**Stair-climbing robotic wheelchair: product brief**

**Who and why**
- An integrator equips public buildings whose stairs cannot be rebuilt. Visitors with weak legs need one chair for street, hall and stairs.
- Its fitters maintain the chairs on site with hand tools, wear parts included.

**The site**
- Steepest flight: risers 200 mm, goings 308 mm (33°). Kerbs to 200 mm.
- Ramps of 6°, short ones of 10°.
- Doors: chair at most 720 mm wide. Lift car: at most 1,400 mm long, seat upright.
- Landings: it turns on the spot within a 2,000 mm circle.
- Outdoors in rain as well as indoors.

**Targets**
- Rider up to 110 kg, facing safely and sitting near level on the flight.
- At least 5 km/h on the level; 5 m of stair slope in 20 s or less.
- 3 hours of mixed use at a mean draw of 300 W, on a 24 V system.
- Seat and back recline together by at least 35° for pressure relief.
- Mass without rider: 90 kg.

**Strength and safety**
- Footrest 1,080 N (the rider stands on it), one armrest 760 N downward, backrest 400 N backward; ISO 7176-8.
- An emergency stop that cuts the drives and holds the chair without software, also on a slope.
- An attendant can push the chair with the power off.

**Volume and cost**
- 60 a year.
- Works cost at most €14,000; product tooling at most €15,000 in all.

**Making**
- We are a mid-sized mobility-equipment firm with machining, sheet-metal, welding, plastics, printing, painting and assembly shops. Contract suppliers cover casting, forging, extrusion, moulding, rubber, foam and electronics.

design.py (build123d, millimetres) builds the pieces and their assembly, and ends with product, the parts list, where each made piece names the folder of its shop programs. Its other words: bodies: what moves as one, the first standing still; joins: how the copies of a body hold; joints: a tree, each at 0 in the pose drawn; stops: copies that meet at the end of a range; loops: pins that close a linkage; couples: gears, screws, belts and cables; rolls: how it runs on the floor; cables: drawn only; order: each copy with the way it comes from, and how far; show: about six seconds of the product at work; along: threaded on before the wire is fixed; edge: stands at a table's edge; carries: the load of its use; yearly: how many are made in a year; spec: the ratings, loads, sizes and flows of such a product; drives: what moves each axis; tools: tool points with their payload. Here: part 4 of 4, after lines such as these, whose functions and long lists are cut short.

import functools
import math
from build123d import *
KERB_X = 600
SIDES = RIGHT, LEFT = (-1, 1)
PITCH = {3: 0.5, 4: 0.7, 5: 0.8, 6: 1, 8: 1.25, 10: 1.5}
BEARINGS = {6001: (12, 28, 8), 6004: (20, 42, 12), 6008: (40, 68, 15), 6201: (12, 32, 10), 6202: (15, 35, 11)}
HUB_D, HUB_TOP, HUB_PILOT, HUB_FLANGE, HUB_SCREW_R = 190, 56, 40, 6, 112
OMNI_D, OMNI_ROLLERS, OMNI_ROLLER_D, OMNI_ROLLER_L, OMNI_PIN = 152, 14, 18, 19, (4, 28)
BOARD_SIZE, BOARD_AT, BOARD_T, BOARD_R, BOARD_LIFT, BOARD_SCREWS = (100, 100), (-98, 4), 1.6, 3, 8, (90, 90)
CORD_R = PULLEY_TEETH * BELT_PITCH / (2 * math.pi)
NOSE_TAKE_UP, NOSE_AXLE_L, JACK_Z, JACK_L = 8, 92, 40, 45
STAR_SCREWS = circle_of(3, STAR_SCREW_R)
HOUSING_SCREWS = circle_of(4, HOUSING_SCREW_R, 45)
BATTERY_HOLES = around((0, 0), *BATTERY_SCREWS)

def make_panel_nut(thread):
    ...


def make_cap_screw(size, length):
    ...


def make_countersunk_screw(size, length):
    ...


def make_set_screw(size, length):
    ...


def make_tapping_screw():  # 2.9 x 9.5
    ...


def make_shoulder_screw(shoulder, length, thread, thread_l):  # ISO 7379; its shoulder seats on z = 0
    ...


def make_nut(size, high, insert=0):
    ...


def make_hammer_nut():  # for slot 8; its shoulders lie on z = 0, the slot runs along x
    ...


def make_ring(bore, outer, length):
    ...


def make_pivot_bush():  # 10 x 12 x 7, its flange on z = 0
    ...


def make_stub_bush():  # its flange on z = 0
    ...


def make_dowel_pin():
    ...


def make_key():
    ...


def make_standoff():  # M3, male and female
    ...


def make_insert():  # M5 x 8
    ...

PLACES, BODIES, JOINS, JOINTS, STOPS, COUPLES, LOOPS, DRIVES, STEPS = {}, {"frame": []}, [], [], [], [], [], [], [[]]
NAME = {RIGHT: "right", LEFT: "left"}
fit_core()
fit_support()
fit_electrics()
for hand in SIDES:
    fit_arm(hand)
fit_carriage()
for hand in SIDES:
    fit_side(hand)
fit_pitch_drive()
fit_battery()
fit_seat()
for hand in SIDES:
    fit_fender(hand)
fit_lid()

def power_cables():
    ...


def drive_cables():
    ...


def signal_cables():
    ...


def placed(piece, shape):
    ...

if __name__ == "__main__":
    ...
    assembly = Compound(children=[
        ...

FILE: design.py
        *placed("Cap screw M4x8", make_cap_screw(4, 8)),  # Cap screw M4x8
        *placed("Cap screw M4x10", make_cap_screw(4, 10)),  # Cap screw M4x10
        *placed("Cap screw M5x10", make_cap_screw(5, 10)),  # Cap screw M5x10
        *placed("Cap screw M5x16", make_cap_screw(5, 16)),  # Cap screw M5x16
        *placed("Cap screw M6x12", make_cap_screw(6, 12)),  # Cap screw M6x12
        *placed("Cap screw M6x14", make_cap_screw(6, 14)),  # Cap screw M6x14
        *placed("Cap screw M6x16", make_cap_screw(6, 16)),  # Cap screw M6x16
        *placed("Cap screw M8x130", make_cap_screw(8, 130)),  # Cap screw M8x130
        *placed("Countersunk screw M4x12", make_countersunk_screw(4, 12)),  # Countersunk screw M4x12
        *placed("Countersunk screw M4x16", make_countersunk_screw(4, 16)),  # Countersunk screw M4x16
        *placed("Countersunk screw M5x16", make_countersunk_screw(5, 16)),  # Countersunk screw M5x16
        *placed("Countersunk screw M8x25", make_countersunk_screw(8, 25)),  # Countersunk screw M8x25
        *placed("Dowel pin", make_dowel_pin()),  # Dowel pin
        *placed("Hammer nut", make_hammer_nut()),  # Hammer nut
        *placed("Insert", make_insert()),  # Insert
        *placed("Key", make_key()),  # Key
        *placed("Lock nut M4", make_nut(4, 3.2, 5)),  # Lock nut M4
        *placed("Lock nut M6", make_nut(6, 5.2, 7)),  # Lock nut M6
        *placed("Lock nut M8", make_nut(8, 6.8, 9.2)),  # Lock nut M8
        *placed("Lock nut M10", make_nut(10, 8.4, 11.4)),  # Lock nut M10
        *placed("Panel nut M12", make_panel_nut(12)),  # Panel nut M12
        *placed("Panel nut M16", make_panel_nut(16)),  # Panel nut M16
        *placed("Panel nut M18", make_panel_nut(18)),  # Panel nut M18
        *placed("Panel nut M20", make_panel_nut(20)),  # Panel nut M20
        *placed("Panel nut M24", make_panel_nut(24)),  # Panel nut M24
        *placed("Pivot bush", make_pivot_bush()),  # Pivot bush
        *placed("Seat pivot screw", make_shoulder_screw(10, 10, 8, 13)),  # Seat pivot screw
        *placed("Set screw M6x45", make_set_screw(6, JACK_L)),  # Set screw M6x45
        *placed("Shim ring", make_ring(20.1, 28, 2)),  # Shim ring
        *placed("Standoff", make_standoff()),  # Standoff
        *placed("Stub bush", make_stub_bush()),  # Stub bush
        *placed("Support pin", make_shoulder_screw(12, 35, 10, 16)),  # Support pin
        *placed("Tapping screw", make_tapping_screw()),  # Tapping screw
        *placed("Thin nut M6", make_nut(6, 3.2)),  # Thin nut M6
        *placed("Thin nut M8", make_nut(8, 4)),  # Thin nut M8
        *placed("Washer", make_ring(10.5, 18, 1.6)),  # Washer
    ])


def made(material, finish, *names, **more):
    return {name: {"folder": name.lower().replace(" ", "_"), "material": material, "finish": finish, **more} for name in names}


def both(*names):
    return [f"{name} {side}" for name in names for side in NAME.values()]


def unit(text, material, finish, grams, *threads):
    return {"bought": text, "material": material, "finish": finish, "grams": grams, **({"threads": list(threads)} if threads else {})}


def thread(male, size, start, stop, pitch=None):
    return {"male": male, "d": size, "pitch": pitch or PITCH[size], "from": list(start), "to": list(stop)}


def standard_screws():
    norms = {"Cap": "ISO4762", "Button": "ISO7380", "Countersunk": "ISO10642", "Set": "ISO4026"}
    return {name: {"bought": f"{norms[name.split()[0]]} {name.split()[2]}", "finish": "stainless steel"} for name in PLACES if name.split()[0] in norms}


ALUMINIUM, SHEET, EXTRUDED, STEEL = "aluminium 6061-T6", "aluminium 5052-H32", "aluminium 6063-T6", "steel C45"
BLACK, WHITE, BLUE, ANODISED = "#1c1c1e paint", "#f2f2ee paint", "#cfe4ea paint", "#1c1c1e anodised"
HUB_MOTOR = "geared hub motor 24 V 350 W brushless, 47:1 planetary, spring-applied brake 110 N m at the wheel with a latching hand release and its inhibit switch, Hall sensors, in a cast wheel 406 x 25"
GEARMOTOR = "right-angle gear motor 24 V 400 W brushless, hypoid and helical stages 85:1, 80 % efficient, 90 N m rated, spring-applied brake 140 N m at the output, encoder, hollow shaft 20"
PITCH_ACTUATOR = "electric linear actuator 24 V 200 W, 4000 N, 20 mm/s, stroke 150, self-locking up to 6000 N at rest, end switches, Hall counter"
TILT_ACTUATOR = "electric linear actuator 24 V 90 W, 3000 N, 12 mm/s, stroke 165, self-locking, end switches, potentiometer"
SUPPORT_ACTUATOR = "electric linear actuator 24 V 110 W, 3500 N, 12 mm/s, stroke 150, self-locking, end switches, potentiometer"
ENCODER = "magnetic encoder ring and reader 56, bore 48, absolute 18 bit, 5 V"
PANEL_THREADS = {12: 1, 16: 1, 18: 1, 20: 1, 24: 1.5}


def panel_thread(size, length):
    return thread(True, size, (0, 0, 0), (0, 0, -length), PANEL_THREADS[size])


def over_edge(roll, pitch):
    return {"roll": roll, "pitch": pitch, **{f"{name} track": round(math.degrees(roll / CORD_R)) for name in NAME.values()}}


product = {
    "name": "Stair-climbing robotic wheelchair",
    "yearly": 60,
    "pieces": {
        **made("ABS", WHITE, *both("Fender"), "Wheel disc"),
        **made("ABS", "white plastic", "Fender boss"),
        **made("PA12", "#d8d8d4 paint", "Star cup"),
        **made("PA12", BLUE, *both("Seat side", "Armrest lid", "Armrest beam", "Back shell"), "Seat edge"),
        **made("PA12", BLACK, *both("Nose cover")),
        **made(SHEET, BLACK, *both("Track cover"), "Battery tray", "Rear panel", "Deck lid", "Seat pan", "Legrest", "Legrest yoke", "Footplate"),
        **made(SHEET, "aluminium", "Deck", "Apron", "Sensor bracket"),
        **made(ALUMINIUM, ANODISED, "Side plate", "Inner plate", "Arm plate", *both("Seat cheek"), "Clevis", "Road roller", "Slide rail", "Ramp rail"),
        **made(EXTRUDED, ANODISED, "Cross member", "Cross spacer", "Carriage beam", "Seat bar"),
        **made(ALUMINIUM, "aluminium", "Bogie", "Armrest core", "Back bar", "Pivot housing", "Bearing cup", "Drive pulley", "Nose wheel", "Omni plate", "Omni hub",
               "Arm spacer", "Bogie spacer", "Beam sleeve", "Collar", "Nose collar", "Rail collar", "Pin collar"),
        **made(STEEL, "zinc steel", "Pivot sleeve", "Drive shaft", "Nose axle", "Roller axle", "Rail pin", "Omni axle", "Tension block"),
        **made("structural steel S355", BLACK, "Support bar", "Support cap", "Support spine", "Support lug", "Support axle"),
        **made("brass C360", "brass", "Roller bush"),
        **made("structural steel S500MC", BLACK, "Omni bracket"),
        **made("HDPE", "black plastic", "Wear strip", "Ramp strip"),  # UHMW polyethylene
        **made("TPU", "#2b2b30 plastic", "Omni roller"),
        **made("foam", "#26262a plastic", "Seat cushion"),  # both cushions are self-skinning polyurethane
        **made("foam", "#aebfc6 plastic", "Back cushion"),
        **made("foam", "black rubber", "Lid gasket", "Panel gasket"),
        **made("rubber EPDM", "black rubber", "Cable grommet"),
        **made("FR4", "green", "Control board"),
        "Tyre": unit("pneumatic tyre 50-406 with inner tube, 120 kg", "rubber", "black rubber", 800),
        "Track belt": unit("corded rubber track belt 2400 x 48 with a pinned splice, nylon-faced teeth 25 inside, lugs 50 outside", "rubber", "black rubber", 1500),
        "Hub motor stator": unit(HUB_MOTOR, "aluminium", BLACK, 2400),
        "Hub motor wheel": unit(HUB_MOTOR, "aluminium", BLACK, 3100, *(thread(False, 5, (*at, HUB_TOP), (*at, HUB_TOP - 10)) for at in STAR_SCREWS)),
        "Hub motor lever": unit(HUB_MOTOR, "steel", "red paint", 120),
        **{f"Track gearmotor {NAME[side]}": unit(GEARMOTOR, "aluminium", "dark grey paint", 4000, *(thread(False, 8, (*at, 0), (*at, 18 * side)) for at in HOUSING_SCREWS)) for side in SIDES},
        "Gearmotor output": unit(GEARMOTOR, "steel", "steel", 550),
        "Pitch actuator": unit(PITCH_ACTUATOR, "aluminium", "dark grey paint", 1850),
        "Pitch rod": unit(PITCH_ACTUATOR, "stainless steel", "chrome", 450),
        "Tilt actuator": unit(TILT_ACTUATOR, "aluminium", "dark grey paint", 1350),
        "Tilt rod": unit(TILT_ACTUATOR, "stainless steel", "chrome", 500),
        "Support actuator": unit(SUPPORT_ACTUATOR, "aluminium", "dark grey paint", 1300),
        "Support rod": unit(SUPPORT_ACTUATOR, "stainless steel", "chrome", 400),
        "Support wheel": unit("wheel 64 x 25, polyurethane on a nylon centre, plain bore 12, 120 kg", "PA6", "black plastic", 80),
        "Battery": unit("lithium iron phosphate battery pack 25.6 V 40 Ah, 150 A peak, with protection board (BMS), thermistor, covered terminals and 125 A terminal fuse", "aluminium", "#33363b paint", 9000,
                        *(thread(False, 6, (*at, 0), (*at, 12)) for at in BATTERY_HOLES)),
        "Motor driver": unit("dual brushless motor driver 24 V, 2 x 50 A peak, with precharge, enable input, brake outputs and CAN", "aluminium", "blue anodised aluminium", 400),
        "Actuator driver": unit("four-channel actuator driver 24 V, 4 x 15 A, with precharge, enable input and CAN", "aluminium", "blue anodised aluminium", 250),
        "Contactor": unit("sealed contactor 150 A with auxiliary contact, 24 V coil", "PA6-GF30", "black plastic", 200),
        "Bus post": unit("insulated terminal post M8, 200 A", "PA6-GF30", "black plastic", 45),
        "Inclinometer": unit("two-axis inclinometer with gyroscope, 24 V, CAN", "aluminium", "orange paint", 40),
        "Main switch": unit("battery main switch and circuit breaker 100 A, panel thread M24", "PA6-GF30", "red plastic", 110, panel_thread(24, 12)),
        "Charge socket": unit("charging socket GX20, 3 female contacts (plus, minus, drive inhibit), 10 A", "zinc", "nickel", 20, panel_thread(20, 13)),
        "Charge fuse": unit("panel fuse holder with ceramic fuse 5 x 20, 10 A, panel thread M12", "PBT-GF30 V0", "black plastic", 7, panel_thread(12, 11)),
        "Logic fuse": unit("panel fuse holder with ceramic fuse 5 x 20, 4 A, panel thread M12", "PBT-GF30 V0", "black plastic", 7, panel_thread(12, 11)),
        "Step sensor": unit("laser distance sensor M18, class 1, IP67, 24 V, 50 to 1500 mm", "PBT-GF30", "black plastic", 25, panel_thread(18, 34)),
        "Stop button": unit("latching emergency stop switch with 2 NC contacts, mushroom 30, panel thread M16", "PA6", "red plastic", 16, panel_thread(16, 10)),
        "On-off key": unit("latching push-button switch 24 V 5 A, IP67, panel thread M16", "PA6", "black plastic", 12, panel_thread(16, 10)),
        "Joystick": unit("two-axis Hall joystick with two opposed outputs an axis, boot and knob, 5 V", "PA6", "black plastic", 45),
        "Display": unit("touch display module 24 V 2 W, CAN", "glass", "black plastic", 35),
        "Cable clip": unit("rubber-lined steel cable clip 8, for M5", "mild steel", "zinc steel", 7),
        "Motor cable clip": unit("rubber-lined steel cable clip 10, for M5", "mild steel", "zinc steel", 8),
        "Cable bushing": unit("split sealing cable bushing 25 x 10, panel 6, IP54", "PA6", "black plastic", 4),
        "Cleat": unit("inside corner bracket 28 x 28 for profile 30, slot 8, M6", "aluminium", "aluminium", 15),
        "Nose sleeve": unit("knurled compression limiter sleeve 5.4 x 14 x 15", "aluminium", "aluminium", 5),
        "Edge sleeve": unit("knurled compression limiter sleeve 6.4 x 10 x 3", "aluminium", "aluminium", 0.4),
        "Lap belt": unit("lap belt 48 wide with push-button buckle and steel end plates", "PET", "black plastic", 230),
        "Encoder ring": unit(ENCODER, "steel", "blackened steel", 30),
        "Encoder reader": unit(ENCODER, "zinc", "zinc", 15),
        **{f"Panel nut M{size}": unit(f"panel nut M{size} x {pitch}", "brass", "nickel", size / 3, thread(False, size, (0, 0, 0), (0, 0, 4), pitch)) for size, pitch in PANEL_THREADS.items()},
        **{f"Bearing {number} {ring}": {"bought": f"BEARING {number}"} for number in BEARINGS if number != 6008 for ring in ("inner", "outer")},
        "Bearing 6008 inner": unit("ball bearing 6008-2RS, 40 x 68 x 15", "bearing steel 100Cr6", "steel", 60),
        "Bearing 6008 outer": unit("ball bearing 6008-2RS, 40 x 68 x 15", "bearing steel 100Cr6", "steel", 135),
        **standard_screws(),
        "Tapping screw": {"bought": "TAPPING 2.9x9.5"},
        **{f"Thin nut M{size}": {"bought": f"ISO4035 M{size}"} for size in (6, 8)},
        **{f"Lock nut M{size}": {"bought": f"ISO10511 M{size}"} for size in (4, 6, 8, 10)},
        "Washer": unit("plain washer 10.5 x 18 x 1.6, ISO 7092", "stainless steel 304", "stainless steel", 2),  # it leaves the seat 0.4 of play on each side
        "Dowel pin": unit("hardened dowel pin 4 x 28, ISO 8734 C", "stainless steel 420", "stainless steel", 2.7),
        "Insert": {"bought": "INSERT M5x8"},
        "Shim ring": unit("support ring DIN988 20 x 28 x 2", "spring steel", "steel", 4),
        "Key": unit("parallel key DIN6885 A 6 x 6 x 40, steel C45", STEEL, "bright steel", 11),
        "Hammer nut": unit("hammer nut for profile 30, slot 8, M6, steel", "mild steel", "zinc steel", 3.2, thread(False, 6, (0, 0, 1.6), (0, 0, -4.2))),
        "Actuator pin": unit("shoulder screw 12 x 30, M10, ISO 7379, 12.9", "alloy steel 12.9", "blackened steel", 52, thread(True, 10, (0, 0, 0), (0, 0, -16))),
        "Support pin": unit("shoulder screw 12 x 35, M10, ISO 7379, 12.9", "alloy steel 12.9", "blackened steel", 57, thread(True, 10, (0, 0, 0), (0, 0, -16))),
        "Stub bush": unit("flanged composite bush 25 x 28 x 11.5, flange 35", "steel", "grey steel", 15),
        "Seat pivot screw": unit("shoulder screw 10 x 10, M8, ISO 7379, 12.9", "alloy steel 12.9", "blackened steel", 20, thread(True, 8, (0, 0, 0), (0, 0, -13))),
        "Pivot bush": unit("flanged composite bush 10 x 12 x 7, flange 18", "steel", "grey steel", 3),
        "Standoff": unit("hexagon standoff M3 x 8, male and female", "brass", "nickel", 1.5, thread(True, 3, (0, 0, 0), (0, 0, -5)), thread(False, 3, (0, 0, BOARD_LIFT), (0, 0, 2))),
    },
    "bodies": BODIES,
    "joins": JOINS,
    "joints": JOINTS,
    "stops": STOPS,
    "loops": LOOPS,
    "couples": COUPLES,
    # Laden, 213 kg: on stairs of 33 degrees each track needs 48 N m and 15 more for its rails, and the pitch 800 N m of its two actuators;
    # each wheel needs 32 N m on 6 degrees and 50, for a while, on 10; the seat tilt needs 290 N m.
    # At the top edge the support leg stands on the landing before the weight passes the nosing; leg and pitch then lower the chair level on to its tyres, the leg with up to 170 N m.
    # On the first step the pitch lifts the tyres clear of the nosing, so the tracks alone climb.
    "drives": DRIVES,
    "rolls": {"along": [1, 0, 0], "wheels": [["right wheel", "Tyre-1"], ["left wheel", "Tyre-2"],
                                             *([f"{NAME[side]} omni", *(f"Omni roller-{2 * OMNI_ROLLERS * n + k + 1}" for k in range(2 * OMNI_ROLLERS))] for n, side in enumerate(SIDES))]},
    "tools": [{"on": "Seat pan-1", "at": [250, 0, 720], "payload_kg": 110}],
    "carries": [{"on": ["Seat cushion-1"], "newtons": 1100}],
    # Live rail, 25.6 V, 100 A: battery (BMS, 125 A fuse), main switch, contactor's inlet; 16 mm2, and back by the bus post. The charger feeds it ahead of the switch, 8 A, through the 10 A fuse.
    # Drive rail, 25.6 V: contactor's outlet to both motor drivers and the actuator driver, whose draw from the battery is limited to 35 + 35 + 25 = 95 A; 10 mm2.
    # Logic rail, 25.6 V, 2.5 A: from the main switch through the 4 A fuse beside it and the rider's on-off key to display, inclinometer and step sensors; 5 V, 1 A from the board's converter to joystick and encoder.
    # Enable rail, 25.6 V, 2 A: from the logic rail through the stop button to the contactor's coil and the drivers' enable inputs, which feed their gate drives, their precharge and the four brakes (0.45 A each).
    # So the stop cuts the drives and closes the brakes by wire, whatever the drive rail does. The board closes the contactor when the drivers report their precharge, and reads its auxiliary contact for a weld.
    # Right and left motor driver: channel 1 the hub motor, channel 2 the track gearmotor, 50 A peak each; one cable a motor carries phases of 4 mm2, brake coil, Hall sensors or encoder, and the release lever's switch.
    # Actuator driver: channels 1 and 2 pitch, 3 tilt, 4 support leg, with their position signals.
    # Board: CAN to display, inclinometer and the three drivers; analogue inputs for the joystick's four outputs, each pulled low if its wire breaks, and three step sensors; SSI for the pitch encoder;
    # inputs for the stop's second contact, the auxiliary contact and the charger's inhibit.
    "cables": power_cables() + drive_cables() + signal_cables(),
    "order": STEPS[0],
    "edge": [1, 0, KERB_X],
    "show": [{"move": {"pitch": -7, "support": -43}, "seconds": 0.8}, {"move": over_edge(0, 7), "seconds": 0.8}, {"move": over_edge(150, 8), "seconds": 0.6},
             {"move": {**over_edge(300, 9.5), "support": 6}, "seconds": 0.9}, {"move": {"tilt": 24}, "seconds": 0.9}, {"move": {**over_edge(150, 8), "tilt": 12}, "seconds": 0.7},
             {"move": {**over_edge(0, 7), "tilt": 0, "support": 0}, "seconds": 0.7}, {"move": {"pitch": 0}, "seconds": 0.6}],
    "spec": {"grams": 90000, "size": [1270, 640, 965], "volts": 24, "watts": 300, "run_hours": 3,
             "loads": [{"on": "Back cushion-1", "newtons": 400, "way": [-1, 0, 0]}, {"on": "Footplate-1", "newtons": 1080, "way": [0, 0, -1]},  # the rider stands on it, ISO 7176-8
                       {"on": "Armrest beam right-1", "newtons": 760, "way": [0, 0, -1]}, {"on": "Slide rail-1", "newtons": 1000, "way": [0, 0, 1]}]},
}
